We need an overhead gantry robot, three straight axes on its own legs, for the pallet unloading and sorting jobs we run inside customers' buildings. We build our own kit, we take it from site to site, and our people fix it there. It has to carry 50 kg, gripper included, at 2 m/s along and across and 1.5 m/s up and down. Working room at least 5.4 m long, 1.6 m wide and 0.85 m high, coming back to the same spot within 0.5 mm. Grippers bolt to an ISO 9409-1-50-4-M6 flange and need air at 6 bar plus a 24 V line with a few signals. If the power fails the load must stay up. It works indoors behind a fence, and the control cabinet stands apart and is a separate job.

The buildings are the hard part. Ducts hang at 2.3 m, so nothing may rise above that, even with the load fully raised. We get 8.3 x 3.7 m of floor, sometimes upstairs, so keep it under 900 kg without the cabinet. Floors can be 15 mm out of level. Our lorry takes nothing longer than 5.5 m, and two fitters put it up with a pallet stacker.

We want 25 a year, at no more than 30,000 euros each for parts and labour. Our own machine and fabrication shop makes it. Their milling machine takes about a metre of work, so don't count on long machined beds.

---

I start with the motion. To reach 2 m/s within a 1.6 m crossing, the robot must speed up and stop inside that distance. At 3 m/s² each takes 2²/(2 × 3) = 0.67 m, so 1.33 m together, and that fits. For the vertical, 5 m/s² needs 0.225 m each way. I give the working room some margin, so that pallets needn't be set down exactly: 6,000 along (X), 1,800 across (Y), and 1,000 between buffers vertically (Z).

**Under the ducts**

The ceiling decides the vertical axis. The bridge has to sit low, and the raised tool face is 1,220 above the floor. A single ram must still reach the top of its guide blocks, at 1,444, when it is down. Even with just the 850 of travel asked for and 20 of overrun at each end, it stands at 1,444 + 890 = 2,334 when raised, which hits the ducts. So Z is a telescope: a 120 mm square sleeve 660 long, with a 60 mm square ram 790 long inside it. The ram moves twice as far as the sleeve, and the highest point is the ram's top at 2,040.

Both tubes are 6063 with 6 mm walls, and both are short enough for the mill, which cuts 1 mm deep seats for size 15 ball rails. The telescope hangs in the 310 mm gap between two bridge profiles.

**Long rails without a long bed**

Ball rails on X would need about 14 m of straight machined seat per robot. The mill can't do that and the price can't bear it. Instead I draw one extruded profile, 80 x 80, with the tracks inside it. Carriages run in it on PA6-tyred 608 bearings, each on an eccentric: some level the carriage, the others take up the play. X and Y share the section: 2 × 7.27 + 2 × 2.62 = 19.8 m per robot, nearly 500 m a year, which justifies a die.

The X rail's length follows from 6,000 of stroke, 200 of overrun at each end, a 530 carriage and the stops: 7,080, made 7,270. It is spliced at 4,910, right over the third column, which also suits the lorry. A dowel and a diamond pin align the tracks. Four steel bars in the outer grooves hold the joint without pressing on the tracks.

Steel side beams under the rails would be the usual answer. In 80 x 80 x 8 box they weigh about 17 kg/m, so 14.1 m adds some 240 kg to an estimated 750 and breaks the 900 limit. I let the rail carry itself and brace it with 45° knees. Its second moment is about 1.3 × 10⁶ mm⁴. With the loaded trolley at one side, a rail carries some 1,130 N. Over a bare 2,550 bay it would sag 1,130 × 2,550³/(48 × 70,000 × 1.3 × 10⁶) = 4.3 mm. Between the knees' bolts, 1,530 apart, it sags under 1 mm.

The frame has eight columns of 100 x 100 x 10 box, S235. The 10 mm wall takes M10 threads directly. Crossbeams join only the end pairs, because the load must pass between the others. One outrigger steadies the left row, whose rail is the datum for alignment.

**Driving two rails together**

Half a millimetre allows toothed belts, and they cost less than racks over this length. Two synchronised servos could drive X, but that means a second motor and drive, and a skewed bridge if one faults. I use one motor on a 5:1 worm gearbox in the middle of the end beam, with a half shaft to each side. The two halves are equally long, so they twist alike under equal load. One coupling hub has no key: it turns on its shaft until the bridge is square, then clamps.

The 17-tooth AT10 pulleys give 170 mm a turn, so 2 m/s needs 2/0.17 × 60 × 5 = 3,530 rpm from a 3,600 rpm motor. Its 4 Nm gives 4 × 5 × 0.85/0.027 = 630 N. Some 160 kg in motion at 3 m/s² needs about 490 N with friction.

Y has the same motor, pulleys and belt on the near profile only; the far one just guides. It needs 310 N of its rated 580. The load hangs 41 mm behind the bridge's middle, so pulling on the near side yaws the trolley by up to 310 × (0.195 + 0.041) = 73 Nm. Side rollers about 350 apart turn that into 210 N, which is cheaper to carry than a second belt.

The span between rails follows from Y: half travel 1,025, housing 159.5 and buffer stroke 16 make 1,200.5, and the saddle's inner edge stands at 1,204. On the right, 1,025 + 140.5 + 16 = 1,181.5 leaves only 0.5 to the columns' head plates at 1,182. That is too little for welded columns, so the span must grow.

**Holding fifty kilos**

Payload, ram and half the sleeve pull about 600 N. A 50 mm AT5 belt lifts the sleeve, and a 32 mm belt round two rollers in the sleeve doubles the motion. The same 4 Nm motor through 10:1 gives 4 × 10 × 0.9/0.027/2 = 667 N at the ram, so it holds the load continuously. Lifting at 5 m/s² needs an estimated 955 N of the 1,000 N peak, which is tight. The lifting belt then carries 2,000 N. On its pulley it is good for 12 × 175 = 2,100 N at rest but less at 265 rpm, so I need the maker's figure before release, and a wider belt if it falls short; the fourteen teeth in each grip bear 2,450 N.

The motor's spring brake closes without power: 5.5 × 10/0.027/2 = 1,020 N against 600. A cam on the sleeve allows full speed only in mid-stroke, and leaves its switch 240 before each limit. Braking takes 225, and a delay of 10 ms another 15, so nothing is left over but the 20 from limit to buffer.

**Shop, cables and erection**

At 25 a year, steel is sawn or laser cut and welded. Stations are milled from 80 mm square bar; a drive station's two bearing seats are bored in one pass. Pulleys come from toothed bar. Only the roller treads are moulded, over their bearings, at 72 × 25 = 1,800 a year. Motors, gearboxes, ball guides, belts and chains are bought, and all three motors are the same type apart from their sockets.

One cable chain runs in a trough outside the right rail, another in a tray behind the bridge. The tool's cable and hose pass over the sleeve's upper roller beside the doubling belt, so their length never changes. Motor cables end in couplings on a plate behind one column. A small box beside it gathers the 24 V switches.

The fitters stand the columns on M12 levelling studs, which allow about 7 mm down and 19 mm up from the drawn height. They bolt on beams and knees, lay the left rail, then the line shaft and the right rail. They fit the bridge, run it along, and shift the right columns to it. Only then do they drill the floor anchors. The telescope can't go in from above: to pass over the profiles at 1,522, its 820 mm of ram and tool plate would reach up to 2,342 even with the ram fully raised, and no site promises a gap between the ducts. So the deck goes onto the Y carriages first. The rest comes up to it from below as one unit, its top never above 1,705, and ten M8 screws through the deck take it. Until then the housing's walls and side hoods, screwed on beforehand, hold the drive and the guides in line, and the motor's brake holds the ram.

With the ram near mid-stroke this unit is 1,045 tall. A 20 mm board, screwed under the tool plate and strapped to the stacker's forks so that the unit can't topple, carries it. The forks are about 90 high, so it passes under the end beam at 90 + 20 + 1,045 = 1,155, and the beam's underside is at 1,210. With the bridge run to that end, the ram stands about 520 in from the beam's outer face, within the forks' reach. But a stacker is about 1.7 m long with its forks, and the site leaves 8.3 - 7.48 = 0.82 m beyond the frame. How it gets up to the beam has still to be worked out. Cables and the small box come last. The X and Y belt clamps lift out through windows, on X once the toe clamps over their ends are off, so a belt is changed with the load still in place.

**Against the brief**

- Payload and speeds: met by calculation along and across, with the load raised during travel; not yet shown for lifting, as the 955 N is an estimate and the lifting belt's figure at speed is still needed. Lifting 50 kg at 5 m/s² is to be tested; if it fails, the ramp must be gentler and the cam shorter.
- Working room: met, 6,000 x 1,800 x 960 between limit switches.
- Return within 0.5 mm: missed between loaded and empty, by 0.9 mm in height, until the control corrects for the load; the rest is to be tested.
- Flange, air and 24 V signals: met, with four M6 on a 50 mm circle, a 6 mm hose, and 24 V with six signals.
- Load stays up without power: met by calculation while both belts hold, missed if one parts; the brake must be proven on each robot with the ram propped.
- Height: met, 2,040 in work and 1,705 while the telescope goes in.
- Floor area: met, about 7.48 x 3.32 m.
- Mass: about 750 kg by estimate, to be weighed.
- Floor out of level by 15 mm: met, with 26 mm of adjustment.
- Longest piece: met, 4,910.
- Two fitters: missed until the stacker's way up to the end beam is worked out; the rest is to be tested on the first erection.
- Price: not costed; parts and labour must be added up against the 30,000 euros. The single profile, the line shaft and the common motor serve it.

Some points stay open. With Z down, the slim profiles would let 50 kg swing by an estimated 10 mm at 3 m/s², so the load is lifted before it travels, if the buyer's jobs allow it. The bridge sags about 2 mm at mid-span; positions are taught with the load on. With 50 kg off, the tool stands 245 × 2,500³/(48 × 70,000 × 1.3 × 10⁶) = 0.9 mm higher, which misses the 0.5, so the control must correct its height for the load. Either of the telescope's two belts would drop the load if it parted, and the line shaft is bare, so the fence is part of the design. But fitters work inside it, so spring-closed rail clamps must hold ram to sleeve and sleeve to housing whenever the drives are off. Their force has to be worked out, and so has their room: at either buffer the sleeve's rails stand only 15 beyond their blocks.

I have yet to put the clamps and the wider span into the model that follows, and I won't release it without them, nor before the lifting belt's figure and the stacker's way in are settled.

design.py (build123d, millimetres) builds the pieces and their assembly, and ends with product, the parts list, where each made piece names the folder of its shop programs. Its other words: bodies: what moves as one, the first standing still; joins: how the copies of a body hold; joints: a tree, each at 0 in the pose drawn; stops: copies that meet at the end of a range; couples: gears, screws, belts and cables; cables: drawn only; order: each copy with the way it comes from, and how far; show: about six seconds of the product at work; carries: the load of its use; yearly: how many are made in a year; spec: the ratings, loads, sizes and flows of such a product; drives: what moves each axis; tools: tool points with their payload; tolerances: datums, sizes and fits that matter, by piece. Part 1 of 5:

FILE: design.py
"""Overhead gantry robot: two belt-driven X rails on eight columns, a twin-profile bridge (Y), a telescope (Z).

The robot's X axis runs along y, away from the drive end; its Y axis runs along x.
"""

import functools
import itertools
import math
from collections import defaultdict
from dataclasses import dataclass, replace

from build123d import *


RIGHT, LEFT, BACK, FRONT, UP, DOWN = (1, 0, 0), (-1, 0, 0), (0, 1, 0), (0, -1, 0), (0, 0, 1), (0, 0, -1)
SIDES = (-1, 1)
ON_BASE = (Align.CENTER, Align.CENTER, Align.MIN)

# ---------------------------------------------------------------- sizes

EDGE_BREAK = 0.3  # of cut edges that a hand or a cable meets

# Frame
SPAN = 2500
ROWS = (0, 2250, 4800, 7050)
COLUMN, BEAM, KNEE = 100, 80, 50
COLUMN_WALL, BEAM_WALL = 10, 8  # a diameter of the M10 and M8 bolts that are tapped into them
FRAME_R, KNEE_WALL, KNEE_R = 12, 4, 6
FLOOR_W, FLOOR_L, FLOOR_T = 180, 225, 12
ANCHOR_D, ANCHOR_PITCH = 14, 190  # for four M12 anchors outside the foot, drilled through once the frame is lined up
FOOT, FOOT_T, FOOT_Z, STUD_PITCH, STUD_L = 160, 15, 30, 124, 75
HEAD_W, HEAD_L, HEAD_T, HEAD_TOP = 136, 116, 15, 1340
COLUMN_Z = FOOT_Z + FOOT_T
COLUMN_L = HEAD_TOP - HEAD_T - COLUMN_Z
BEAM_Z, BEAM_PLATE_L, BEAM_PLATE_T = 1250, 138, 10
BEAM_L = SPAN - COLUMN - 2 * BEAM_PLATE_T
PAD_W, PAD_L, PAD_T = 90, 150, 8
PAD_BOLTS, BEAM_BOLTS = (64, 116), (44, 110)
RAIL_PAD_W, RAIL_PAD_L, RAIL_PAD_SHIFT, RAIL_PAD_BOLT = 76, 130, 15, 62
DOUBLER_W = 64
KNEE_RISE, LONG_KNEE_RISE = 390, 520
CROSS_KNEE_Z = BEAM_Z - BEAM / 2 - PAD_T - KNEE_RISE
SHORT_KNEE_Z, LONG_KNEE_Z = HEAD_TOP - PAD_T - KNEE_RISE, HEAD_TOP - PAD_T - LONG_KNEE_RISE
OUTRIGGER_ANGLE, OUTRIGGER_Z = 30, 785
OUTRIGGER_L = (OUTRIGGER_Z - COLUMN_Z) / math.cos(math.radians(OUTRIGGER_ANGLE))
NAMEPLATE_L, NAMEPLATE_H, NAMEPLATE_X = 325, 76, -258

# Rail profile of X and Y: X along it from the drive end, Y across, Z up
RAIL, RAIL_R = 80, 2
X_RAIL_L, Y_RAIL_L = 7270, 2620
TRACK_SIDE, TRACK_FLOOR, TRACK_ROOF, RAIL_MOUTH = 30, -30, 34, 34
GROOVE_PITCH, GROOVE_MOUTH, GROOVE_W, GROOVE_LIP, GROOVE_DEPTH = 20, 6.4, 11, 2, 7.5  # for M6 T-slot nuts
PORT_PITCH = 68
SETTING_D, SETTING_BACK = 22, 25  # holes for the socket that sets the eccentrics, with the carriage so far from its buffer
TOE_L, TOE_W, TOE_H, TOE_BOLT, TOE_PITCH, TOE_HEEL, TOE_RELIEF = 70, 26, 22.8, 54, 46, 5, 0.8

# Stations and belts
STATION_L, COVER, COVER_T, WINDOW_D = 100, 46, 2, 24
POCKET_W, POCKET_H, POCKET_L, POCKET_R = 36, 68, 90, 10.5
DRIVE_AT, IDLER_AT, TENSION_TRAVEL, TENSION_SCREW = 55, 50, 20, 29
LEAD = 170  # belt travel for a turn of every drive pulley
AT10 = dict(teeth=17, tip=26.15, depth=2.5, root=5.1, mouth=7.4)
AT5 = dict(teeth=34, tip=26.45, depth=1.2, root=2.6, mouth=3.6)
BELT_W, BELT_T, BELT_PLAY, PULLEY_W, PULLEY_HUB = 25, 2, 0.6, 27, 25
FLANGE_D, FLANGE_T, FLANGE_BEVEL, FLANGE_CIRCLE = 58, 2, 0.5, 41
FLANGE_PILOT = 30  # centres a drive pulley's flanges outside its keyway, so that the shaft's key passes them
TOOTH_FLANK = 30  # of the gaps in carriages and grips; the belts' flanks lean 25
SHAFT_D, SLIP = 20, 0.02  # a sliding fit's clearance
SHAFT_OUT, TAIL_IN, SEAT_IN = 44, 6, 10.5  # from a housing's faces: the drive shaft's ends and its bearings
KEY, KEY_L, KEY_SEAT, KEY_WAY = 6, 28, 6.5, 12.8  # DIN 6885 A 6x6, depths from the axis
BEARINGS = {"6004": (20, 27, 42, 12), "6202": (15, 21.4, 35, 11), "6002": (15, 20.4, 32, 9), "608": (8, 12.5, 22, 7)}  # bore, inner ring, outside, width
SEAT_D, SEAT_W = BEARINGS["6004"][2:]
JOURNAL_D = SHAFT_D + 0.01  # k5
PULLEY_BORE = JOURNAL_D + 0.01
SEAT_BORE, LEAD_IN = SEAT_D - 0.02, 0.5  # N7, as aluminium grows more than steel when warm
AXLE_D, IDLER_SEAT = BEARINGS["6002"][0], BEARINGS["6002"][3]
IDLER_BORE = BEARINGS["6002"][2] - 0.02  # N7, as the outer rings turn
IDLER_SHOULDER, SPACER_D = 28, 19
SHAFT_GROOVE, SEAT_GROOVE, IDLER_GROOVE = (19, 1.3), (44.5, 1.85), (33.7, 1.3)  # DIN 471 20, DIN 472 42 and 32
RAIL_IDLER_BORE = BEARINGS["6202"][2] - 0.02  # N7, in the toothed idlers of X and Y
RAIL_IDLER_GROOVE, RAIL_IDLER_CLIP = (37, 1.6), 1.5  # DIN 472 35, between their two bearings
RAIL_IDLER_SEAT = RAIL_IDLER_CLIP / 2 + BEARINGS["6202"][3]
GEARBOX_BOLTS = (60, 44)

# Carriages
X_CARRIAGE_L, Y_CARRIAGE_L = 530, 400
ROLLER_SETS = {X_CARRIAGE_L: 2, Y_CARRIAGE_L: 1}  # sets of twelve rollers
CARRIAGE_W, CARRIAGE_WAIST, CARRIAGE_LOW, CARRIAGE_BELLY = 44, 34, -21, -9
CARRIAGE_TOP, TOOTH_RELIEF, TOOTH_FLOOR, BELT_WAY = AT10["tip"], 2.65, 5, BELT_W + BELT_PLAY
POST_L, POST_W, POST_AT, POST_FLANGE, POST_WEB, POST_TOP, POST_TUNNEL = 40, 46, 147, 33, 20, 42, 2.5
POST_BOLTS, POST_PITCH = (22, 33), 20
CLAMP_L, CLAMP_FOOT, CLAMP_EAR, CLAMP_SQUEEZE = 290, 252, 8, 0.2
CLAMP_TEETH = (14, 10)  # that bear at the belt's end from the drive pulley, and at its end from the idler
TREAD_D, TREAD_W, TREAD_BORE, TREAD_CROWN, ROLLER_PLAY = 30, 9, 20, 300, 0.02
ROLLER_IN, ROLLER_PITCH, LOAD_ROLLER_IN, ROLLER_ROOM, RECESS_R = 17, 32, 53, 1, 5.5
ECCENTRIC_FLATS, ECCENTRIC_HEAD, ECCENTRIC_STEP, ECCENTRICITY = 14, 3, 0.5, 0.4
WASHER, LOCK_WASHER, SHIM_RING = (6.4, 12, 1.6), (6.4, 10, 1), (9, 15, 0.5)  # bore, outside, thickness
STOP_L, STOP_W, STOP_H = 40, 59.6, 40
BUFFER_D, BUFFER_L, BUFFER_STROKE, BUFFER_STUD = 40, 35, 16, 16

# Axes
X_STROKE, Y_STROKE, X_SAFETY, Y_SAFETY = 6000, 1800, 200, 125  # between the limits, and from each limit to its buffer
Z_UP, Z_DOWN = 560, 440  # to the buffers
Z_SAFETY, Z_SLOW = 20, 240  # from each limit to its buffer, and from the slow-down point to the limit
X_RATIO, Y_RATIO, Z_RATIO = 5, 5, 10
X_HALF, Y_HALF = X_STROKE / 2 + X_SAFETY, Y_STROKE / 2 + Y_SAFETY
MIDDLE_Y = ROWS[-1] / 2
X_RAIL_Y, X_RAIL_Z = MIDDLE_Y - X_RAIL_L / 2, HEAD_TOP + RAIL / 2
SPLICE_AT = ROWS[2] - X_RAIL_Y  # the profile comes in 6 m lengths, so each X rail is spliced over its third column
SPLICE_L, SPLICE_W, SPLICE_T, SPLICE_SCREWS, DOWEL_D, DOWEL_L = 240, 10, 5, (75, 105), 5, 24
DIAMOND_D, DIAMOND_LAND, DIAMOND_FLANK = 4.95, 1, 30  # the splice's second pin lets its hole lie 0.11 to either side
DIAMOND_SHANK = DOWEL_D + 0.02  # s6 in H7, so that the pin can't turn
PIN_POSITION = 0.05  # the zone of each pin hole at the splice
BRIDGE_Y, BRIDGE_GAUGE = 3590, 390
SADDLE_W, SADDLE_L, SADDLE_T = 100, 530, 20
SADDLE_OUT = 54  # from the rail's middle to the outer edge; the inner edge stands back for the Y buffers' stroke
SADDLE_Z = X_RAIL_Z + POST_TOP
Y_RAIL_Z = SADDLE_Z + SADDLE_T + RAIL / 2

# X drive
SHAFT_Y = X_RAIL_Y - DRIVE_AT
MOTOR, MOTOR_L, MOTOR_FLANGE = 96, 220, 10
MOTOR_PILOT, MOTOR_BOLTS, MOTOR_SHAFT, MOTOR_SHAFT_L = 80, 100 / math.sqrt(2), 19, 30  # IEC 60072 flange F100
WORM_CENTRES, WORM_BOX_H, WORM_BOX_FRONT, WORM_BOX_BACK, WORM_BOX_FLANGE = 45, 100, 48, 80, 85
BRACKET_T, BRACKET_W, SHELF_W, SHELF_L = 12, 130, 100, 180
SHELF_Z = X_RAIL_Z - WORM_BOX_H / 2 - BRACKET_T
BRACKET_H = SHELF_Z - BEAM_Z + 34
HUB_D, HUB_L, HUB_FLANGE_D, HUB_FLANGE_T = 42, 34, 62, 8
JAW_L, JAW_BORE, JAW_ANGLE, JAW_GAP, HUB_SLIT = 14, 28, 30, 16, 2
WORM_SHAFT_END = 93
HALF_SHAFT_D, HALF_SHAFT_WALL, STUB_COLLAR, STUB_PLUG = 30, 3, 10, 25
STUB_NECK = JAW_GAP / 2  # with its hubs slid back so far, a half shaft lifts out
STUB_L = HUB_L + STUB_NECK + STUB_COLLAR
HALF_SHAFT_L = (SPAN - RAIL) / 2 - SHAFT_OUT - WORM_SHAFT_END - 2 * (JAW_GAP + STUB_L)
Y_GEARBOX, Z_GEARBOX = dict(neck=80, reach=125), dict(neck=50, reach=70)  # to the motor's axis and flange

# Telescope: y from the middle of the bridge, z from the floor
DECK_W, DECK_L, DECK_T = 350, BRIDGE_GAUGE + 2 * SADDLE_OUT, 15
DECK_Z = Y_RAIL_Z + POST_TOP
HOUSING_Y, HOUSING_H, HOUSING_T, HOOD_T = 142, 219, 8, 1.5
HOUSING_LEFT, HOUSING_RIGHT = (158, 94, 118), (139, 203, 120)  # half width, height of the upright, half width below
HOOD_BOLT_TOP, HOOD_BOLT_LOW = 20, 25  # from the ends of a hood's upright; the lower heads pass over the head plates
SLEEVE, SLEEVE_L, SLEEVE_Y, SLEEVE_Z = 120, 660, 62.5, 1020
SLEEVE_STROKE = (Z_UP + Z_DOWN) / 2
RAM, RAM_L, RAM_Y, RAM_Z = 60, 790, 41, 690
TUBE_WALL, TUBE_R = 6, 2
GUIDE_W, GUIDE_H, GUIDE_PITCH, RAM_GUIDE_L = 15, 12.5, 60, 740  # size 15 ball rail
BLOCK_W, BLOCK_L, BLOCK_BODY, BLOCK_H, BLOCK_BOLTS = 34, 57, 40, 24, 26
GUIDE_Z = SLEEVE_Z + SLEEVE_L / 2 + (Z_UP - Z_DOWN) / 4  # the sleeve's rails stand 15 beyond their blocks at either buffer
GUIDE_SPREAD, RAM_BLOCKS = 36, (35, 175)
GUIDE_SEAT, SEAT_PLAY = 1, 0.05  # depth of the milled seats that align rails and blocks, and a rail's play in its seat
SEAT_RELIEF = 0.5  # a cheek's blocks lie against the rear shoulder of their seat, and clear its front by this
CHEEK_X, CHEEK_T, CHEEK_FRONT = SLEEVE / 2 + BLOCK_H - 2 * GUIDE_SEAT, 15, 12
LIFT_BELT_W, DOUBLING_BELT_W, Z_BELT_T = 50, 32, 1.5  # the lifting belt carries the ram's load twice
Z_PULLEY_W, ROLLER_D, DEFLECTOR_W = 52, 60, 54
RETURN_W, RETURN_RIM, RETURN_WAY = 54, 64, DOUBLING_BELT_W + 1
LINE_D, LINE_X, LINE_GROOVE, LINE_BEND = 6, 21.5, 6.4, 19  # the tool's cable and hose, beside the doubling belt
GRIP_TEETH, GRIP_T, GRIP_DEPTH, GRIP_FLOOR, GRIP_LAND = 14, 8, 1.3, 2.5, 11
GRIP_L = GRIP_TEETH * LEAD / AT5["teeth"]
GRIP_BOLT_OUT, GRIP_ROWS, GRIP_CLEAR, BACKING_T = 5, 20, 24, 5.5
LIFT_X, LIFT_Y, LIFT_Z = -10, -92, 1355  # the Z pulley
DEFLECTOR_Y, DEFLECTOR_Z = SLEEVE_Y - SLEEVE / 2 - GRIP_T - Z_BELT_T - ROLLER_D / 2 - LIFT_Y, 36  # its rollers
FORK_W, FORK_GAP, FORK_BACK, FORK_LOW, FORK_SLOT = 100, 56, 70, 50, 78
RETURN_Y, RETURN_IN, RETURN_TRAVEL, NOTCH_W, NOTCH_L = 44, 15, 6, RETURN_W + 4, 55  # in the sleeve
AXLE_HOLE = 8.2  # a close fit for the M8 screws of the axles that carry the load
TENSIONER_RISE, TENSIONER_T, TENSIONER_BOLT = 40, 6, 20
GRIP_REACH = DEFLECTOR_Z + GRIP_CLEAR + GRIP_L  # from the Z pulley to the lifting belt's nearer end, at a buffer
TENSIONER_DROP, LIFT_BELT_TOP = SLEEVE_Z + Z_UP / 2 - LIFT_Z + GRIP_REACH, LIFT_Z + GRIP_REACH + Z_DOWN / 2 - SLEEVE_Z
JACK_GAP, JACK_T, JACK_H, JACK_IN, JACK_PITCH = 6, 10, 6.5, 2.6, 40  # the lug clears the ram by 2
LUG_Y, LUG_W, LUG_L, LUG_H, LUG_PITCH, Z_TRIP_T = 18, 35, 20, 20, 16, 8
CATCH_ENDS, CATCH_REACH, CATCH_PITCH, CATCH_SPARE, ANVIL_L = (-23, 43), 32, 28, 12, 40
Z_BUFFER_D, Z_BUFFER_L, Z_BUFFER_STUD, Z_STOP_W = 20, 15, 10, 25
Z_STOP_L = SLEEVE_L - SLEEVE_STROKE - 2 * (LUG_L + Z_BUFFER_L)
Z_CAM_L, Z_CAM_W, Z_CAM_Y = SLEEVE_STROKE - Z_SAFETY - Z_SLOW, 16, 5.5
SWITCH_CHEEK_H = DECK_Z - RAM_Z - Z_UP - Z_BUFFER_L  # its tail ends above the raised tool plate, clear of any load
TOOL_W, TOOL_D, TOOL_T, TOOL_R = 200, 70, 30, 6
SPIGOT_PLAY, SPIGOT_L, SPIGOT_R = 0.4, 25, 3  # its screws draw it against the ram's rear wall
SPIGOT = RAM - 2 * TUBE_WALL - SPIGOT_PLAY
TOOL_BORE, TOOL_BORE_DEPTH, TOOL_CIRCLE = 31.5, 6, 50

# Wiring
TROUGH_W, TROUGH_H, TRAY_H, TROUGH_WALL, TROUGH_GAP = 110, 80, 40, 3, 30
TROUGH_Y, TROUGH_L, TROUGH_Z = 265, 3340, 1305
TROUGH_STARTS = (TROUGH_Y, TROUGH_Y + TROUGH_L)
TROUGH_X = SPAN / 2 + RAIL / 2 + TROUGH_GAP + TROUGH_W / 2
TRAY_Y, TRAY_Z = BRIDGE_Y + BRIDGE_GAUGE / 2 + RAIL / 2 + TROUGH_GAP + TROUGH_W / 2, Y_RAIL_Z - RAIL / 2
CHAIN_H, CHAIN_W, CHAIN_INSIDE, CHAIN_PITCH, CHAIN_END_L, X_CHAIN_R, Y_CHAIN_R = 35, 96, (77, 25), 46, 40, 100, 145
GLIDE_L, GLIDE_W = 2800, 10
GLIDE_HOLE, WIDE_WASHER = 7, (5.3, 15, 1.2)  # the bars' M5 screws float 1 each way in the trough's floor, under wide washers
X_CHAIN_Y, Y_CHAIN_X = BRIDGE_Y + 60, -110
ARM_W, ARM_T, ARM_FOOT, ARM_BOLT_IN, ARM_BOLT_PITCH = 80, 5, 33, 23, 50
DUCT_X, DUCT_L, DUCT_Z, DUCT_H, DUCT_LIP, DUCT_T = 80, 1215, 1218, 66, 20, 1.5
DUCT_BOLTS, DUCT_BOLT_Z, DUCT_SLOT_PITCH = (170, 720, SPAN / 2), 1243, 25
BOX_GAP, BOX_W, BOX_H, BOX_D, BOX_T, BOX_Z = 20, 170, 100, 83, 2, 1280
BOX_RIM, BOX_RIM_T, GASKET_T, GASKET_SQUEEZE = 10, 5, 2, 0.4
PLUG_PLATE_Z, PLUG_PLATE_T, PLUG_FIRST, PLUG_PITCH = 1130, 5, (50, 145), 40  # behind the box's column, from its axis
BOX_X, BOX_Y = SPAN / 2 + COLUMN / 2 + BOX_GAP + BOX_W / 2, COLUMN / 2
BOX_ARM_H, BOX_ARM_T, BOX_ARM_DROP = 50, 8, 20
ENTRY_X, ENTRY_Z = 26, 26
RECEPTACLE_IN = 22
BOARD_L, BOARD_W, BOARD_T, BOARD_Z, BOARD_BOLTS, STANDOFF_L = 120, 48, 1.6, -14, (110, 38), 10
SWITCH_L, SWITCH_W, SWITCH_T, SWITCH_NOSE, SWITCH_BOLTS = 40, 26, 12, 8, (14, 26)  # from the sensing spot
TRIP_L, TRIP_H, TRIP_T, HOME_IN = X_SAFETY + BUFFER_STROKE + 4, 46, 3, 150  # a limit stays tripped up to the buffer

# ---------------------------------------------------------------- holes

# All screws without a lock nut go in with medium thread locker
PITCH = {3: 0.5, 4: 0.7, 5: 0.8, 6: 1, 8: 1.25, 10: 1.5, 12: 1.75}
CORE = {3: 2.5, 4: 3.3, 5: 4.2, 6: 5, 8: 6.8, 10: 8.5, 12: 10.2}
CLEAR = {3: 3.4, 4: 4.5, 5: 5.5, 6: 6.6, 8: 9, 10: 11, 12: 13.5}
COUNTERBORE = {4: 7.5, 5: 9, 6: 11, 8: 14}
POINT = 0.3  # length of a 118 degree drill point, in diameters


@dataclass
class Holes:
    """Like holes that start at points and run along one direction."""

    points: list
    along: tuple
    d: float
    depth: float
    blind: bool = False
    thread: float = 0
    thread_depth: float = 0
    seat_d: float = 0
    seat_depth: float = 0
    sink_d: float = 0
    reamed: bool = False
    fine_pitch: float = 0


def clear(m, points, along, depth):
    return Holes(points, along, CLEAR[m], depth)


def counterbored(m, points, along, depth, seat):
    return Holes(points, along, CLEAR[m], depth, seat_d=COUNTERBORE[m], seat_depth=seat)


def countersunk(m, points, along, depth):
    return Holes(points, along, CLEAR[m], depth, sink_d=2.24 * m)


def tapped(m, points, along, depth):
    return Holes(points, along, CORE[m], depth, thread=m, thread_depth=depth)


def tapped_blind(m, points, along, depth):
    return Holes(points, along, CORE[m], depth + 3 * PITCH[m], blind=True, thread=m, thread_depth=depth)


def deburred(holes):
    return replace(holes, sink_d=(holes.seat_d or holes.d) + 2 * EDGE_BREAK)


def from_behind(holes):
    points = [tuple(Vector(p) + Vector(holes.along) * holes.depth) for p in holes.points]
    return replace(holes, points=points, along=tuple(-Vector(holes.along)))


def corners(width, height, x=0, y=0):
    return [(x + i * width / 2, y + j * height / 2) for i, j in ((-1, -1), (1, -1), (1, 1), (-1, 1))]


def on_top(z, points):
    return [(x, y, z) for x, y in points]


def spaced(count, pitch, middle=0):
    return [middle + (k - (count - 1) / 2) * pitch for k in range(count)]


def spot(origin=(0, 0, 0), z=UP, x=None):
    """A place, by its origin and the ways in which its Z and X axes point."""
    return Plane(origin, x_dir=x, z_dir=z).location


def direction(at, way):
    return tuple(round(v, 6) for v in (at * Pos(way)).position - at.position)


def moved(holes, at):
    return replace(holes, points=[tuple((at * Pos(p)).position) for p in holes.points], along=direction(at, holes.along))


# ---------------------------------------------------------------- features, added to the part being built


def rod(d, z0, z1, at=Location(), mode=Mode.ADD):
    with Locations(at * Pos(0, 0, min(z0, z1))):
        Cylinder(d / 2, abs(z1 - z0), align=ON_BASE, mode=mode)


def bore(d, z0, z1, at=Location()):
    rod(d, z0, z1, at, Mode.SUBTRACT)


def block(xs, ys, zs, mode=Mode.ADD):
    """A box; each size is a pair of limits, or a width about zero."""
    limits = [size if isinstance(size, tuple) else (-size / 2, size / 2) for size in (xs, ys, zs)]
    with Locations(tuple((a + b) / 2 for a, b in limits)):
        Box(*(abs(b - a) for a, b in limits), mode=mode)


def cut(xs, ys, zs):
    block(xs, ys, zs, Mode.SUBTRACT)


def drill(*patterns):
    for h in patterns:
        mouths = [spot(point, h.along) for point in h.points]
        with Locations(*mouths):
            for d, depth in ((h.seat_d, h.seat_depth), (h.thread, h.thread_depth), (h.d, h.depth)):
                if d:
                    Cylinder(d / 2, depth, align=ON_BASE, mode=Mode.SUBTRACT)
            if h.sink_d:
                Cone(h.sink_d / 2, h.d / 2, (h.sink_d - h.d) / 2, align=ON_BASE, mode=Mode.SUBTRACT)
        if h.blind:
            with Locations(*[mouth * Pos(0, 0, h.depth) for mouth in mouths]):
                Cone(h.d / 2, 0, POINT * h.d, align=ON_BASE, mode=Mode.SUBTRACT)


def break_edges(*faces):
    """The rims of cut faces, on pieces too long or too limp for the tumbler; what no program reaches is deburred by hand."""
    chamfer(list(dict.fromkeys(edge for face in faces for edge in face.outer_wire().edges())), EDGE_BREAK)


def outline(points, radius=0):
    with BuildSketch() as sketch:
        turn = sum(a[0] * b[1] - a[1] * b[0] for a, b in zip(points, [*points[1:], points[0]]))
        Polygon(*(points if turn > 0 else points[::-1]), align=None)
        if radius:
            fillet(sketch.vertices(), radius)
    return sketch.sketch


def rectangle(width, height, radius=0, x=0, y=0):
    return outline(corners(width, height, x, y), radius)


def slot(travel, width, x=0, y=0, angle=0):
    with BuildSketch() as sketch:
        with Locations((x, y)):
            SlotCenterToCenter(travel, width, rotation=angle)
    return sketch.sketch


def sector(inner, outer, middle, angle):
    with BuildSketch() as sketch:
        Circle(outer / 2)
        Circle(inner / 2, mode=Mode.SUBTRACT)
        Polygon((0, 0), polar(outer, middle - angle / 2), polar(outer, middle + angle / 2), align=None, mode=Mode.INTERSECT)
    return sketch.sketch


def polar(radius, angle, x=0, y=0):
    return x + radius * math.cos(math.radians(angle)), y + radius * math.sin(math.radians(angle))


def hexagon(flats):
    return outline([polar(flats / math.sqrt(3), 60 * k) for k in range(6)])


def turned(profile):
    """Revolves points (diameter, z) about Z."""
    revolve(Plane.XZ * outline([(d / 2, z) for d, z in profile]), Axis.Z)


def key_plan(z=0):
    return Plane.YZ.offset(KEY_SEAT) * slot(KEY_L - KEY, KEY, 0, z, 90)


def key_seat(z):
    extrude(key_plan(z), KEY, mode=Mode.SUBTRACT)


def tooth_gap(middle, top, floor, depth):
    """The section of a gap for a belt's tooth."""
    mouth = floor + 2 * depth * math.tan(math.radians(TOOTH_FLANK))
    return outline([(middle - mouth / 2, top), (middle - floor / 2, top - depth), (middle + floor / 2, top - depth), (middle + mouth / 2, top)])


def plate(shape, thickness, *patterns, windows=()):
    with BuildPart() as part:
        extrude(shape, thickness)
        for window in windows:
            extrude(window, thickness, mode=Mode.SUBTRACT)
        drill(*patterns)
    return part.part


def ring(inner, outer, length):
    with BuildPart() as part:
        rod(outer, 0, length)
        bore(inner, 0, length)
    return part.part


def tube(size, wall, radius, z0, z1):
    extrude(Plane.XY.offset(z0) * rectangle(size, size, radius), z1 - z0)
    inside = rectangle(size - 2 * wall, size - 2 * wall, max(radius - wall, 0))
    extrude(Plane.XY.offset(z0) * inside, z1 - z0, mode=Mode.SUBTRACT)


def headings(line):
    return [math.degrees(math.atan2(b[1] - a[1], b[0] - a[0])) for a, b in zip(line, line[1:])]


def folded(line, t):
    """The section of a sheet whose underside follows the line; its inside radius is its thickness."""
    ways = headings(line)
    pairs = list(zip([ways[0], *ways], [*ways, ways[-1]]))
    top = [polar(t / math.cos(math.radians(b - a) / 2), (a + b) / 2 + 90, *p) for p, (a, b) in zip(line, pairs)]
    with BuildSketch() as sketch:
        Polygon(*line, *top[::-1], align=None)
        for under, over, (a, b) in list(zip(line, top, pairs))[1:-1]:
            for point, radius in zip((over, under) if b > a else (under, over), (t, 2 * t)):
                fillet(sketch.vertices().sort_by_distance((*point, 0))[0], radius)
    return sketch.sketch


def strip(line, t, width, *patterns):
    with BuildPart() as part:
        extrude(Plane.XZ * folded(line, t), width / 2, both=True)
        drill(*patterns)
    return part.part


# ---------------------------------------------------------------- frame


def column_holes(face, m, pattern, z):
    """Threads in the column's face that looks that way, for a plate centred z above the floor."""
    plane = Plane(Vector(face) * COLUMN / 2, x_dir=Vector(UP).cross(Vector(face)), z_dir=face)
    points = [tuple(plane.from_local_coords((u, v + z - COLUMN_Z))) for u, v in pattern]
    return tapped(m, points, tuple(-Vector(face)), COLUMN_WALL)


def corner_holes(inward):
    return [
        column_holes(inward, 10, corners(*BEAM_BOLTS), BEAM_Z),
        column_holes(inward, 8, corners(*PAD_BOLTS), CROSS_KNEE_Z),
        column_holes(BACK, 8, corners(*PAD_BOLTS), LONG_KNEE_Z),
    ]


BOX_ARM_BOLTS = [(x, -BOX_ARM_DROP) for x in spaced(2, 44)]
LEFT_COLUMN_HOLES, RIGHT_COLUMN_HOLES = corner_holes(RIGHT), corner_holes(LEFT)
BOX_COLUMN_HOLES = [*RIGHT_COLUMN_HOLES, column_holes(BACK, 8, BOX_ARM_BOLTS, BOX_Z), column_holes(FRONT, 6, [(0, 0)], DUCT_BOLT_Z)]
MIDDLE_COLUMN_HOLES = [column_holes(face, 8, corners(*PAD_BOLTS), SHORT_KNEE_Z) for face in (FRONT, BACK)]
OUTRIGGER_COLUMN_HOLES = [*MIDDLE_COLUMN_HOLES, column_holes(LEFT, 8, corners(*PAD_BOLTS), OUTRIGGER_Z)]


def column(holes):
    with BuildPart() as part:
        tube(COLUMN, COLUMN_WALL, FRAME_R, 0, COLUMN_L)
        drill(*holes)
    return part.part


def make_left_column():
    return column(LEFT_COLUMN_HOLES)


def make_right_column():
    return column(RIGHT_COLUMN_HOLES)


def make_box_column():
    return column(BOX_COLUMN_HOLES)


def make_middle_column():
    return column(MIDDLE_COLUMN_HOLES)


def make_outrigger_column():
    return column(OUTRIGGER_COLUMN_HOLES)


def vent(d, thickness):
    return Holes([(0, 0, thickness)], DOWN, d, thickness)


FLOOR_THREADS = tapped(12, on_top(FLOOR_T, corners(STUD_PITCH, STUD_PITCH)), DOWN, FLOOR_T)
FOOT_HOLES = clear(12, on_top(FOOT_T, corners(STUD_PITCH, STUD_PITCH)), DOWN, FOOT_T)
HEAD_THREADS = tapped(8, on_top(HEAD_T, corners(2 * TOE_BOLT, TOE_PITCH)), DOWN, HEAD_T)
BEAM_PLATE_HOLES = clear(10, on_top(BEAM_PLATE_T, corners(*BEAM_BOLTS)), DOWN, BEAM_PLATE_T)
PAD_HOLES = clear(8, on_top(PAD_T, corners(*PAD_BOLTS)), DOWN, PAD_T)
RAIL_PAD_HOLES = clear(6, [(RAIL_PAD_BOLT, s * GROOVE_PITCH, PAD_T) for s in SIDES], DOWN, PAD_T)


def make_floor_plate():
    anchors = Holes(on_top(FLOOR_T, corners(STUD_PITCH, ANCHOR_PITCH)), DOWN, ANCHOR_D, FLOOR_T)
    return plate(rectangle(FLOOR_W, FLOOR_L, 5), FLOOR_T, FLOOR_THREADS, anchors)


def make_foot_plate():
    return plate(rectangle(FOOT, FOOT, 8), FOOT_T, FOOT_HOLES, vent(40, FOOT_T))


def make_head_plate():
    return plate(rectangle(HEAD_W, HEAD_L, 5), HEAD_T, HEAD_THREADS)


def make_beam_plate():
    return plate(rectangle(PAD_W, BEAM_PLATE_L, 5), BEAM_PLATE_T, BEAM_PLATE_HOLES, vent(20, BEAM_PLATE_T))


def make_knee_pad():
    return plate(rectangle(PAD_W, PAD_L, 5), PAD_T, PAD_HOLES, vent(12, PAD_T))


def make_rail_pad():
    return plate(rectangle(RAIL_PAD_L, RAIL_PAD_W, 5, RAIL_PAD_SHIFT), PAD_T, RAIL_PAD_HOLES)


def make_doubler():
    return plate(rectangle(PAD_L, DOUBLER_W, 5), PAD_T)


# The beams lie along their own Z; their X looks toward the drive end and their Y down.
BRACKET_BOLTS = corners(104, 36)
NAMEPLATE_BOLTS = [(s * (NAMEPLATE_L / 2 - 10), 0) for s in SIDES]
EARTH_X = 52
DRIVE_BEAM_HOLES = [
    tapped(5, [(0, -BEAM / 2, EARTH_X)], BACK, BEAM_WALL),
    tapped(8, [(BEAM / 2, z, x) for x, z in BRACKET_BOLTS], LEFT, BEAM_WALL),
    tapped(6, [(BEAM / 2, BEAM_Z - DUCT_BOLT_Z, x) for x in DUCT_BOLTS[:2]], LEFT, BEAM_WALL),
    tapped(4, [(BEAM / 2, z, NAMEPLATE_X + x) for x, z in NAMEPLATE_BOLTS], LEFT, BEAM_WALL),
]


def make_end_beam(holes=()):
    with BuildPart() as part:
        tube(BEAM, BEAM_WALL, FRAME_R, -BEAM_L / 2, BEAM_L / 2)
        drill(*holes)
    return part.part


def make_drive_beam():
    return make_end_beam(DRIVE_BEAM_HOLES)


# Struts: length on the axis, and the mitres at start and end.
KNEE_CUT = (KNEE_RISE * math.sqrt(2), -45, 45)
LONG_KNEE_CUT = (LONG_KNEE_RISE * math.sqrt(2), -45, 45)
OUTRIGGER_CUT = (OUTRIGGER_L, 90 - OUTRIGGER_ANGLE, -OUTRIGGER_ANGLE)


def strut(length, start, end):
    with BuildPart() as part:
        tube(KNEE, KNEE_WALL, KNEE_R, -KNEE, length + KNEE)
        split(bisect_by=Plane(Rot(0, -start, 0)), keep=Keep.TOP)
        split(bisect_by=Plane(Pos(0, 0, length) * Rot(0, -end, 0)), keep=Keep.BOTTOM)
    return part.part


def make_knee():
    return strut(*KNEE_CUT)


def make_long_knee():
    return strut(*LONG_KNEE_CUT)


def make_outrigger():
    return strut(*OUTRIGGER_CUT)


NAMEPLATE_HOLES = clear(4, on_top(COVER_T, NAMEPLATE_BOLTS), DOWN, COVER_T)


def make_nameplate():
    return plate(rectangle(NAMEPLATE_L, NAMEPLATE_H, 3, 0, 4), COVER_T, NAMEPLATE_HOLES)


# ---------------------------------------------------------------- rails and stations

PORTS = corners(PORT_PITCH, PORT_PITCH)
PIN_PORTS = PORTS[:2]  # the lower two, next to the tracks of the load and side rollers
ROLLER_REACH = TREAD_D / 2 + ROLLER_PLAY


@functools.cache
def rail_section():
    """Eight grooves, four screw ports, and the tracks of the carriage's rollers."""
    mouth, room, lip, floor = GROOVE_MOUTH / 2, GROOVE_W / 2, RAIL / 2 - GROOVE_LIP, RAIL / 2 - GROOVE_DEPTH
    half = [(RAIL / 2, mouth), (lip, mouth), (lip, room), (floor, room)]
    grooves = [Rot(0, 0, angle) * Pos(0, y) for angle in (0, 180) for y in spaced(3, GROOVE_PITCH)]
    grooves += [Rot(0, 0, -90) * Pos(0, s * GROOVE_PITCH) for s in SIDES]
    with BuildSketch() as sketch:
        RectangleRounded(RAIL, RAIL, RAIL_R)
        with Locations((0, (TRACK_FLOOR + TRACK_ROOF) / 2)):
            Rectangle(2 * TRACK_SIDE, TRACK_ROOF - TRACK_FLOOR, mode=Mode.SUBTRACT)
        with Locations((0, RAIL / 2)):
            Rectangle(RAIL_MOUTH, 20, mode=Mode.SUBTRACT)
        with Locations((0, TRACK_FLOOR)):
            Rectangle(20, 10, mode=Mode.SUBTRACT)
        with Locations(*grooves):
            Polygon(*half, *[(x, -y) for x, y in half[::-1]], align=None, mode=Mode.SUBTRACT)
        with Locations(*PORTS):
            Circle(CORE[5] / 2, mode=Mode.SUBTRACT)
    return sketch.sketch


def stop_places(length, carriage, half_travel):
    return [length / 2 + s * (half_travel + carriage / 2 + BUFFER_L + STOP_L / 2) for s in SIDES]


X_STOPS, Y_STOPS = stop_places(X_RAIL_L, X_CARRIAGE_L, X_HALF), stop_places(Y_RAIL_L, Y_CARRIAGE_L, Y_HALF)
STOP_BOLTS = spaced(2, 20)


def stop_holes(stops, side):
    points = [(stop + x, side * RAIL / 2, 0) for stop in stops for x in STOP_BOLTS]
    return deburred(counterbored(6, points, (0, -side, 0), RAIL / 2 - TRACK_SIDE, GROOVE_DEPTH))


def port_threads(x, way):
    return tapped(5, [(x, y, z) for y, z in PORTS], way, 18)


def roller_places(carriage):
    """From a carriage's middle: the upper rollers, with the side rollers under them, and further in the load rollers."""
    steps = [k * ROLLER_PITCH for k in range(ROLLER_SETS[carriage])]
    upper = [carriage / 2 - ROLLER_IN - step for step in steps]
    return upper, [upper[-1] - LOAD_ROLLER_IN - step for step in steps]


def setting_holes(length, carriage, half_travel, end):
    """Over the eccentrics at one end of a carriage. Those in the walls lie in no track, those in the floor beyond the load rollers' run."""
    places = [length / 2 + end * (half_travel - SETTING_BACK + x) for x in roller_places(carriage)[0]]
    wall, height = RAIL / 2 - TRACK_SIDE, TRACK_ROOF - ROLLER_REACH
    walls = [Holes([(x, s * RAIL / 2, height) for x in places], (0, -s, 0), SETTING_D, wall) for s in SIDES]
    floor = Holes([(x, end * (TRACK_SIDE - ROLLER_REACH), -RAIL / 2) for x in places], UP, SETTING_D, RAIL / 2 + TRACK_FLOOR)
    return [deburred(holes) for holes in (*walls, floor)]


def x_rail_holes(length):
    """Either length of an X rail runs from its station, at x = 0, to the splice, whose pins lie captive with 0.5 of room at each end."""
    dowels = Holes([(length, y, z) for y, z in PIN_PORTS], LEFT, DOWEL_D, DOWEL_L / 2, blind=True, reamed=True)
    stops = [stop_holes(X_STOPS[:1], side) for side in SIDES]
    return [port_threads(0, RIGHT), dowels, *stops, *setting_holes(X_RAIL_L, X_CARRIAGE_L, X_HALF, -1)]


X_RAIL_HOLES, EXTENSION_HOLES = x_rail_holes(SPLICE_AT), x_rail_holes(X_RAIL_L - SPLICE_AT)
Y_RAIL_HOLES = [
    port_threads(0, RIGHT),
    port_threads(Y_RAIL_L, LEFT),
    *[stop_holes(Y_STOPS, side) for side in SIDES],
    *[holes for end in SIDES for holes in setting_holes(Y_RAIL_L, Y_CARRIAGE_L, Y_HALF, end)],
]
SPLICE_THREADS = tapped(6, [(s * x, 0, SPLICE_T) for s in SIDES for x in SPLICE_SCREWS], DOWN, SPLICE_T)


def rail(length, holes):
    with BuildPart() as part:
        extrude(Plane.YZ * rail_section(), length)
        break_edges(*part.faces().filter_by(Axis.X))
        drill(*holes)
    return part.part


def make_x_rail():
    return rail(SPLICE_AT, X_RAIL_HOLES)


def make_x_rail_extension():
    return rail(X_RAIL_L - SPLICE_AT, EXTENSION_HOLES)


def make_y_rail():
    return rail(Y_RAIL_L, Y_RAIL_HOLES)


def make_splice_bar():
    """Lies in a groove across the splice; its screws pinch the lips against it, and nothing presses on the tracks."""
    return plate(rectangle(SPLICE_L, SPLICE_W), SPLICE_T, SPLICE_THREADS)


# The toe clamp's origin is the rail's lower corner. It stands on its heel, so that its screws press the toe into the lowest groove.
TOE_UNDER = RAIL / 2 - GROOVE_PITCH - GROOVE_MOUTH / 2
TOE_SECTION = [
    (0.2, TOE_RELIEF), (TOE_W - TOE_HEEL, TOE_RELIEF), (TOE_W - TOE_HEEL, 0), (TOE_W, 0),
    (TOE_W, TOE_H), (-4, TOE_H), (-4, TOE_UNDER), (0.2, TOE_UNDER),
]
TOE_HOLES = clear(8, [(x, TOE_BOLT - RAIL / 2, TOE_H) for x in spaced(2, TOE_PITCH)], DOWN, TOE_H)


def make_toe_clamp():
    with BuildPart() as part:
        extrude(Plane.YZ * outline(TOE_SECTION), TOE_L / 2, both=True)
        drill(TOE_HOLES)
    return part.part


# A station's face against the rail is x = 0.
COVER_BOLTS = [(0, s * 17) for s in SIDES]
STATION_BOLTS = counterbored(5, [(-STATION_L, y, z) for y, z in PORTS], RIGHT, STATION_L, 64)
STATION_COVER_THREADS = tapped(4, [(-STATION_L, y, z) for y, z in COVER_BOLTS], RIGHT, STATION_L - POCKET_L)
STATION_FLANGE_THREADS = tapped_blind(6, [(x, RAIL / 2, z) for x, z in corners(*GEARBOX_BOLTS, -DRIVE_AT)], FRONT, 13)
TENSION_HOLES = counterbored(6, [(-STATION_L, s * TENSION_SCREW, 0) for s in SIDES], RIGHT, STATION_L - IDLER_AT - TENSION_TRAVEL / 2, 7)
TENSION_SLOT_W = AXLE_D + 0.2
COVER_HOLES = clear(4, on_top(COVER_T, COVER_BOLTS), DOWN, COVER_T)
RAIL_CAP_HOLES = clear(5, on_top(COVER_T, PORTS), DOWN, COVER_T)


def station():
    extrude(Plane.YZ * rectangle(RAIL, RAIL, RAIL_R), -STATION_L)
    extrude(Plane.YZ * rectangle(POCKET_W, POCKET_H, POCKET_R), -POCKET_L, mode=Mode.SUBTRACT)
    bore(WINDOW_D, 0, STATION_L, spot(z=LEFT))
    drill(STATION_BOLTS, STATION_COVER_THREADS)


def seat_end(housing):
    """From the middle of a housing so wide to the outer face of each 6004 bearing."""
    return housing / 2 - SEAT_IN


def bearing_seats(at, housing):
    """One bore for both bearings, with a circlip groove and a lead-in on each side."""
    bore(SEAT_BORE, -housing / 2, housing / 2, at)
    for side in (at, at * Rot(180, 0, 0)):
        bore(SEAT_GROOVE[0], seat_end(housing), seat_end(housing) + SEAT_GROOVE[1], side)
        with Locations(side * Pos(0, 0, housing / 2 - LEAD_IN)):
            Cone(SEAT_BORE / 2, SEAT_BORE / 2 + LEAD_IN, LEAD_IN, align=ON_BASE, mode=Mode.SUBTRACT)


def make_drive_station():
    with BuildPart() as part:
        station()
        bearing_seats(spot((-DRIVE_AT, 0, 0), BACK), RAIL)
        drill(STATION_FLANGE_THREADS)
    return part.part


def make_tension_station():
    with BuildPart() as part:
        station()
        extrude(Plane.XZ * slot(TENSION_TRAVEL, TENSION_SLOT_W, -IDLER_AT), RAIL / 2, both=True, mode=Mode.SUBTRACT)
        drill(TENSION_HOLES)
    return part.part


def make_station_cover():
    return plate(rectangle(COVER, COVER, 2), COVER_T, COVER_HOLES)


def make_rail_cap():
    return plate(rectangle(RAIL, RAIL, RAIL_R), COVER_T, RAIL_CAP_HOLES)


# ---------------------------------------------------------------- pulleys, shafts and axles, all about their own Z


def toothed(teeth, tip, depth, root, mouth):
    """The corners of toothed pulley bar."""
    floor = math.hypot(tip - depth, root / 2)
    wide, narrow = math.degrees(math.asin(mouth / 2 / tip)), math.degrees(math.asin(root / 2 / floor))
    gap = ((tip, -wide), (floor, -narrow), (floor, narrow), (tip, wide))
    return [polar(radius, 360 * k / teeth + angle) for k in range(teeth) for radius, angle in gap]


def plain_bore(d, z0, z1):
    half = d / 2
    shape = [(0, z0), (half + LEAD_IN, z0), (half, z0 + LEAD_IN), (half, z1 - LEAD_IN), (half + LEAD_IN, z1), (0, z1)]
    revolve(Plane.XZ * outline(shape), Axis.Z, mode=Mode.SUBTRACT)


FLANGE_BOLTS = [polar(FLANGE_CIRCLE / 2, angle) for angle in (60, 180, 300)]
FLANGE_HOLES = countersunk(3, on_top(FLANGE_T, FLANGE_BOLTS), DOWN, FLANGE_T)
FLANGE_THREADS = [tapped_blind(3, on_top(s * PULLEY_W / 2, FLANGE_BOLTS), (0, 0, -s), 7) for s in SIDES]
FLANGE_BORE, FLANGE_RIM = FLANGE_PILOT + 0.1, [(2 * AT10["tip"], 0), (FLANGE_D, FLANGE_BEVEL), (FLANGE_D, FLANGE_T)]


def make_pulley_flange():
    """Keeps a rail's belt on its pulley; the bevel leads the belt's edge in."""
    with BuildPart() as part:
        turned([(FLANGE_BORE, 0), *FLANGE_RIM, (FLANGE_BORE, FLANGE_T)])
        drill(FLANGE_HOLES)
    return part.part


def keyed_pulley(form, width, housing, *flange_threads):
    end = seat_end(housing) - SEAT_W
    with BuildPart() as part:
        extrude(outline(toothed(**form)), width / 2, both=True)
        rod(PULLEY_HUB, -end, end)
        if flange_threads:
            rod(FLANGE_PILOT, -width / 2 - FLANGE_T, width / 2 + FLANGE_T)
        plain_bore(PULLEY_BORE, -end, end)
        cut((0, KEY_WAY), KEY, (-end, end))
        drill(*flange_threads)
    return part.part


def make_drive_pulley():
    return keyed_pulley(AT10, PULLEY_W, RAIL, *FLANGE_THREADS)


def make_z_pulley():
    return keyed_pulley(AT5, Z_PULLEY_W, FORK_W)


def idler_bore(width):
    """From the open end: the seat of two 6002 bearings, down to their shoulder, as (diameter, z)."""
    end = width / 2
    return [(IDLER_BORE + 1, end), (IDLER_BORE, end - 0.5), (IDLER_BORE, -IDLER_SEAT), (IDLER_SHOULDER, -IDLER_SEAT), (IDLER_SHOULDER, -end)]


def idler_seat(width):
    shape = [(0, width / 2), *[(d / 2, z) for d, z in idler_bore(width)], (0, -width / 2)]
    revolve(Plane.XZ * outline(shape), Axis.Z, mode=Mode.SUBTRACT)
    bore(IDLER_GROOVE[0], IDLER_SEAT, IDLER_SEAT + IDLER_GROOVE[1])


def make_idler_pulley():
    """One bore takes a 6202 bearing from each side, up to the circlip in its middle."""
    with BuildPart() as part:
        extrude(outline(toothed(**AT10)), PULLEY_W / 2, both=True)
        plain_bore(RAIL_IDLER_BORE, -PULLEY_W / 2, PULLEY_W / 2)
        bore(RAIL_IDLER_GROOVE[0], *spaced(2, RAIL_IDLER_GROOVE[1]))
        drill(*FLANGE_THREADS)
    return part.part


# The return roller's grooves for the belt and the tool's two lines: diameter, width, middle
RETURN_GROOVES = [(ROLLER_D, RETURN_WAY, 0), *[(ROLLER_D - LINE_D, LINE_GROOVE, s * LINE_X) for s in SIDES]]


def belt_roller(rim, width, grooves=()):
    with BuildPart() as part:
        rod(rim, -width / 2, width / 2)
        chamfer(part.edges().filter_by(GeomType.CIRCLE), 0.5)
        for d, across, middle in grooves:
            revolve(Plane.XZ * rectangle(rim - d, across, 0, rim / 2, middle), Axis.Z, mode=Mode.SUBTRACT)
        idler_seat(width)
    return part.part


def make_deflection_roller():
    return belt_roller(ROLLER_D, DEFLECTOR_W)


def make_return_roller():
    return belt_roller(RETURN_RIM, RETURN_W, RETURN_GROOVES)


def pin_profile(d, z0, z1):
    return [(0, z0), (d - 1, z0), (d, z0 + 0.5), (d, z1 - 0.5), (d - 1, z1), (0, z1)]


def shaft_ends(housing):
    return TAIL_IN - housing / 2, housing / 2 + SHAFT_OUT


def shaft_keys(housing):
    return 0, shaft_ends(housing)[1] - HUB_L / 2


def shaft_grooves(housing):
    return spaced(2, 2 * seat_end(housing) + SHAFT_GROOVE[1])


def shaft_thread(housing):
    return tapped_blind(6, [(0, 0, shaft_ends(housing)[1])], DOWN, 14)


def drive_shaft(housing):
    """Ground to a press fit under its bearings, and to a sliding fit from the outer circlip on."""
    (tail, nose), grooves = shaft_ends(housing), shaft_grooves(housing)
    journal, free_end = pin_profile(JOURNAL_D, tail, nose)[:3], pin_profile(SHAFT_D - SLIP, tail, nose)[3:]
    with BuildPart() as part:
        turned([*journal, (JOURNAL_D, grooves[1]), (SHAFT_D - SLIP, grooves[1]), *free_end])
        for z in grooves:
            revolve(Plane.XZ * rectangle(2, SHAFT_GROOVE[1], 0, SHAFT_GROOVE[0] / 2 + 1, z), Axis.Z, mode=Mode.SUBTRACT)
        for z in shaft_keys(housing):
            key_seat(z)
        drill(shaft_thread(housing))
    return part.part


def make_drive_shaft():
    return drive_shaft(RAIL)


def make_z_drive_shaft():
    return drive_shaft(FORK_W)


TENSION_AXLE_L = RAIL - 2
TENSION_THREADS = tapped(6, [(-AXLE_D / 2, 0, s * TENSION_SCREW) for s in SIDES], RIGHT, AXLE_D)


def make_tension_axle():
    with BuildPart() as part:
        turned(pin_profile(AXLE_D - SLIP, -TENSION_AXLE_L / 2, TENSION_AXLE_L / 2))
        drill(TENSION_THREADS)
    return part.part


SLEEVE_INSIDE = SLEEVE - 2 * TUBE_WALL


def axle_ends(room):
    """A shim ring, chosen to suit, lies behind the collar; the far end stops short, so that its screw clamps the bearings."""
    return SHIM_RING[2] - room / 2, room / 2 - 0.2


def axle_profile(room):
    (start, end), d = axle_ends(room), AXLE_D - SLIP
    return [(0, start), (SPACER_D, start), (SPACER_D, -IDLER_SEAT), (d, -IDLER_SEAT), (d, end - 0.5), (d - 1, end), (0, end)]


def axle_threads(room):
    return [tapped_blind(8, [(0, 0, z)], way, 12) for z, way in zip(axle_ends(room), (UP, DOWN))]


def roller_axle(room):
    with BuildPart() as part:
        turned(axle_profile(room))
        drill(*axle_threads(room))
    return part.part


def make_deflector_axle():
    return roller_axle(FORK_GAP)


def make_return_axle():
    return roller_axle(SLEEVE_INSIDE)


# Spacers: bore, outside, length
IDLER_SPACER, DEFLECTOR_SPACER, RETURN_SPACER = [
    (AXLE_D + 0.25, SPACER_D, room / 2 - seat)
    for room, seat in ((POCKET_W - 0.2, RAIL_IDLER_SEAT), (FORK_GAP, IDLER_SEAT), (SLEEVE_INSIDE, IDLER_SEAT))
]
TROUGH_SPACER, DUCT_SPACER = [(CLEAR[6], 18, length) for length in (TROUGH_GAP, (COLUMN - BEAM) / 2)]

def make_idler_spacer():
    return ring(*IDLER_SPACER)


def make_deflector_spacer():
    return ring(*DEFLECTOR_SPACER)


def make_return_spacer():
    return ring(*RETURN_SPACER)


def make_trough_spacer():
    return ring(*TROUGH_SPACER)


def make_duct_spacer():
    return ring(*DUCT_SPACER)


# ---------------------------------------------------------------- carriages, about the rail's centre line

# Each load post has two threads: the inner one takes the belt clamp, the outer one the saddle or the deck.
POSTS = spaced(2, 2 * POST_AT)
CLAMP_BOLTS, LOAD_BOLTS = spaced(2, 2 * POST_AT - POST_PITCH), spaced(2, 2 * POST_AT + POST_PITCH)
TOOTH_GAPS = spaced(sum(CLAMP_TEETH) + 2, LEAD / AT10["teeth"])  # the last gap at each end opens into the belt's relief
CARRIAGE_THREADS = tapped_blind(5, [p for x in POSTS for p in on_top(CARRIAGE_TOP, corners(*POST_BOLTS, x))], DOWN, 11)
UPPER_RECESS, LOWER_RECESS = TRACK_ROOF - TREAD_D - ROLLER_ROOM, TRACK_FLOOR + TREAD_D + ROLLER_ROOM


def roller_threads(length):
    """Rollers on the flanks run on floor and roof; those under the ends run on the side walls."""
    upper, lower = roller_places(length)
    rows, across = ((lower, TRACK_FLOOR + ROLLER_REACH), (upper, TRACK_ROOF - ROLLER_REACH)), TRACK_SIDE - ROLLER_REACH
    flank = [(s * x, z) for s in SIDES for places, z in rows for x in places]
    belly = [(s * x, s * y) for s in SIDES for at in upper for x, y in ((at, across), (at - ROLLER_PITCH / 2, -across))]
    flanks = [tapped_blind(5, [(x, s * CARRIAGE_WAIST / 2, z) for x, z in flank], (0, -s, 0), 11) for s in SIDES]
    return [*flanks, tapped_blind(5, on_top(CARRIAGE_BELLY, belly), UP, 9.2)]


def keel_length(length):
    return 2 * roller_places(length)[1][0] + TREAD_D


def roller_recesses(length):
    """The plans of the recesses in the flanks: four from above for the upper rollers, two from below for the load rollers."""
    (upper, lower), room, width = roller_places(length), TREAD_D / 2 + RECESS_R, 12
    start, end, rows = upper[-1] - room, length / 2 + width, spaced(2, CARRIAGE_WAIST + width)
    above = [rectangle(end - start, width, RECESS_R, s * (start + end) / 2, y) for s in SIDES for y in rows]
    return above, [rectangle(2 * (lower[0] + room), width, RECESS_R, 0, y) for y in rows]


def belt_reliefs(length):
    """Stretches of the carriage's top over which the belt's teeth hang free."""
    return [(-length / 2, TOOTH_GAPS[0]), (TOOTH_GAPS[-1], length / 2)]


def carriage(length):
    above, below = roller_recesses(length)
    with BuildPart() as part:
        block(length, CARRIAGE_W, (CARRIAGE_BELLY, CARRIAGE_TOP))
        block(keel_length(length), CARRIAGE_WAIST, (CARRIAGE_LOW, CARRIAGE_BELLY))
        for recess in above:
            extrude(Plane.XY.offset(UPPER_RECESS) * recess, RAIL, mode=Mode.SUBTRACT)
        for recess in below:
            extrude(Plane.XY.offset(LOWER_RECESS) * recess, -RAIL, mode=Mode.SUBTRACT)
        for x in TOOTH_GAPS:
            extrude(Plane.XZ * tooth_gap(x, CARRIAGE_TOP, TOOTH_FLOOR, TOOTH_RELIEF), RAIL, both=True, mode=Mode.SUBTRACT)
        for stretch in belt_reliefs(length):
            cut(stretch, BELT_WAY, (CARRIAGE_TOP - TOOTH_RELIEF, CARRIAGE_TOP))
        drill(CARRIAGE_THREADS, *roller_threads(length))
    return part.part


def make_x_carriage():
    return carriage(X_CARRIAGE_L)


def make_y_carriage():
    return carriage(Y_CARRIAGE_L)


POST_HOLES = counterbored(5, on_top(POST_FLANGE, corners(*POST_BOLTS)), DOWN, POST_FLANGE - CARRIAGE_TOP, 2.75)
POST_HOLES.seat_d = 10  # for button heads
POST_THREADS = tapped(8, [(x, 0, POST_TOP) for x in spaced(2, POST_PITCH)], DOWN, POST_TOP - CARRIAGE_TOP - POST_TUNNEL)
CLAMP_HOLES = clear(8, [(x, 0, POST_TOP + CLAMP_EAR) for x in CLAMP_BOLTS], DOWN, CLAMP_EAR)
CLAMP_SOLE = CARRIAGE_TOP + BELT_T - CLAMP_SQUEEZE


def make_load_post():
    """Bridges the belt; its web rises through the rail's mouth and carries the load."""
    with BuildPart() as part:
        block(POST_L, POST_W, (CARRIAGE_TOP, POST_FLANGE))
        block(POST_L, POST_WEB, (POST_FLANGE, POST_TOP))
        cut(POST_L, BELT_WAY, (CARRIAGE_TOP, CARRIAGE_TOP + POST_TUNNEL))
        drill(POST_HOLES, POST_THREADS)
    return part.part


def make_belt_clamp():
    """Presses both belt ends into the carriage's teeth. It lifts out through a window, so the belt is changed with the load in place."""
    with BuildPart() as part:
        block(CLAMP_L, BELT_W, (POST_TOP, POST_TOP + CLAMP_EAR))
        block(CLAMP_FOOT, BELT_W, (CLAMP_SOLE, POST_TOP))
        drill(CLAMP_HOLES)
    return part.part


def clamp_window():
    return rectangle(CLAMP_L + 2, BELT_W + 3, 2)


ROLLER_BORE, _, ROLLER_SEAT, ROLLER_BEARING_W = BEARINGS["608"]
# An eccentric measures from the carriage's face, on which lie a washer and then the bearing.
ECCENTRIC_SHOULDER = WASHER[2] + ROLLER_BEARING_W
ECCENTRIC_TIP, ECCENTRIC_NECK = WASHER[2] + 0.2, ECCENTRIC_SHOULDER + ECCENTRIC_STEP
ECCENTRIC_TOP = ECCENTRIC_NECK + ECCENTRIC_HEAD
ECCENTRIC_HOLE = replace(countersunk(5, [(ECCENTRICITY, 0, ECCENTRIC_TOP)], DOWN, ECCENTRIC_TOP - ECCENTRIC_TIP), d=5.1)
ECCENTRIC_PROFILE = [
    (ROLLER_BORE - 0.6, ECCENTRIC_TIP), (ROLLER_BORE - 0.01, ECCENTRIC_TIP + 0.3), (ROLLER_BORE - 0.01, ECCENTRIC_SHOULDER),
    (WASHER[1], ECCENTRIC_SHOULDER), (WASHER[1], ECCENTRIC_NECK),
]


def make_eccentric():
    """Turned by its hexagon; the screw clamps it and the inner ring.

    Load rollers and inner side rollers are levelled on the bench. The upper and outer side rollers, which face them,
    take up the play in the rail, through its setting holes, with the belt slack.
    """
    with BuildPart() as part:
        turned([(0, ECCENTRIC_TIP), *ECCENTRIC_PROFILE, (0, ECCENTRIC_NECK)])
        extrude(Plane.XY.offset(ECCENTRIC_NECK) * hexagon(ECCENTRIC_FLATS), ECCENTRIC_HEAD)
        drill(ECCENTRIC_HOLE)
    return part.part


TREAD_EDGE_D = TREAD_D - 2 * (TREAD_CROWN - math.sqrt(TREAD_CROWN**2 - (TREAD_W / 2) ** 2))


def make_tread():
    """Moulded over its bearing, then turned to a shallow crown."""
    with BuildPart() as part:
        with BuildSketch(Plane.XZ):
            with BuildLine():
                low, high = [(TREAD_EDGE_D / 2, s * TREAD_W / 2) for s in SIDES]
                ThreePointArc(low, (TREAD_D / 2, 0), high)
                Polyline(high, (TREAD_BORE / 2, TREAD_W / 2), (TREAD_BORE / 2, -TREAD_W / 2), low)
            make_face()
        revolve(axis=Axis.Z)
        bore(ROLLER_SEAT, -ROLLER_BEARING_W / 2, ROLLER_BEARING_W / 2)
    return part.part


STOP_THREADS = [
    *[tapped_blind(6, [(x, s * STOP_W / 2, 0) for x in STOP_BOLTS], (0, -s, 0), 15) for s in SIDES],
    tapped_blind(8, [(STOP_L / 2, 0, 0)], LEFT, BUFFER_STUD + 3),
]


def make_stop_block():
    with BuildPart() as part:
        block(STOP_L, STOP_W, STOP_H)
        drill(*STOP_THREADS)
    return part.part


TRIP_BOLTS, TRIP_DROP = spaced(2, 100), 8
SADDLE_BOLTS = counterbored(8, [(0, y, SADDLE_T) for y in LOAD_BOLTS], DOWN, SADDLE_T, 12)
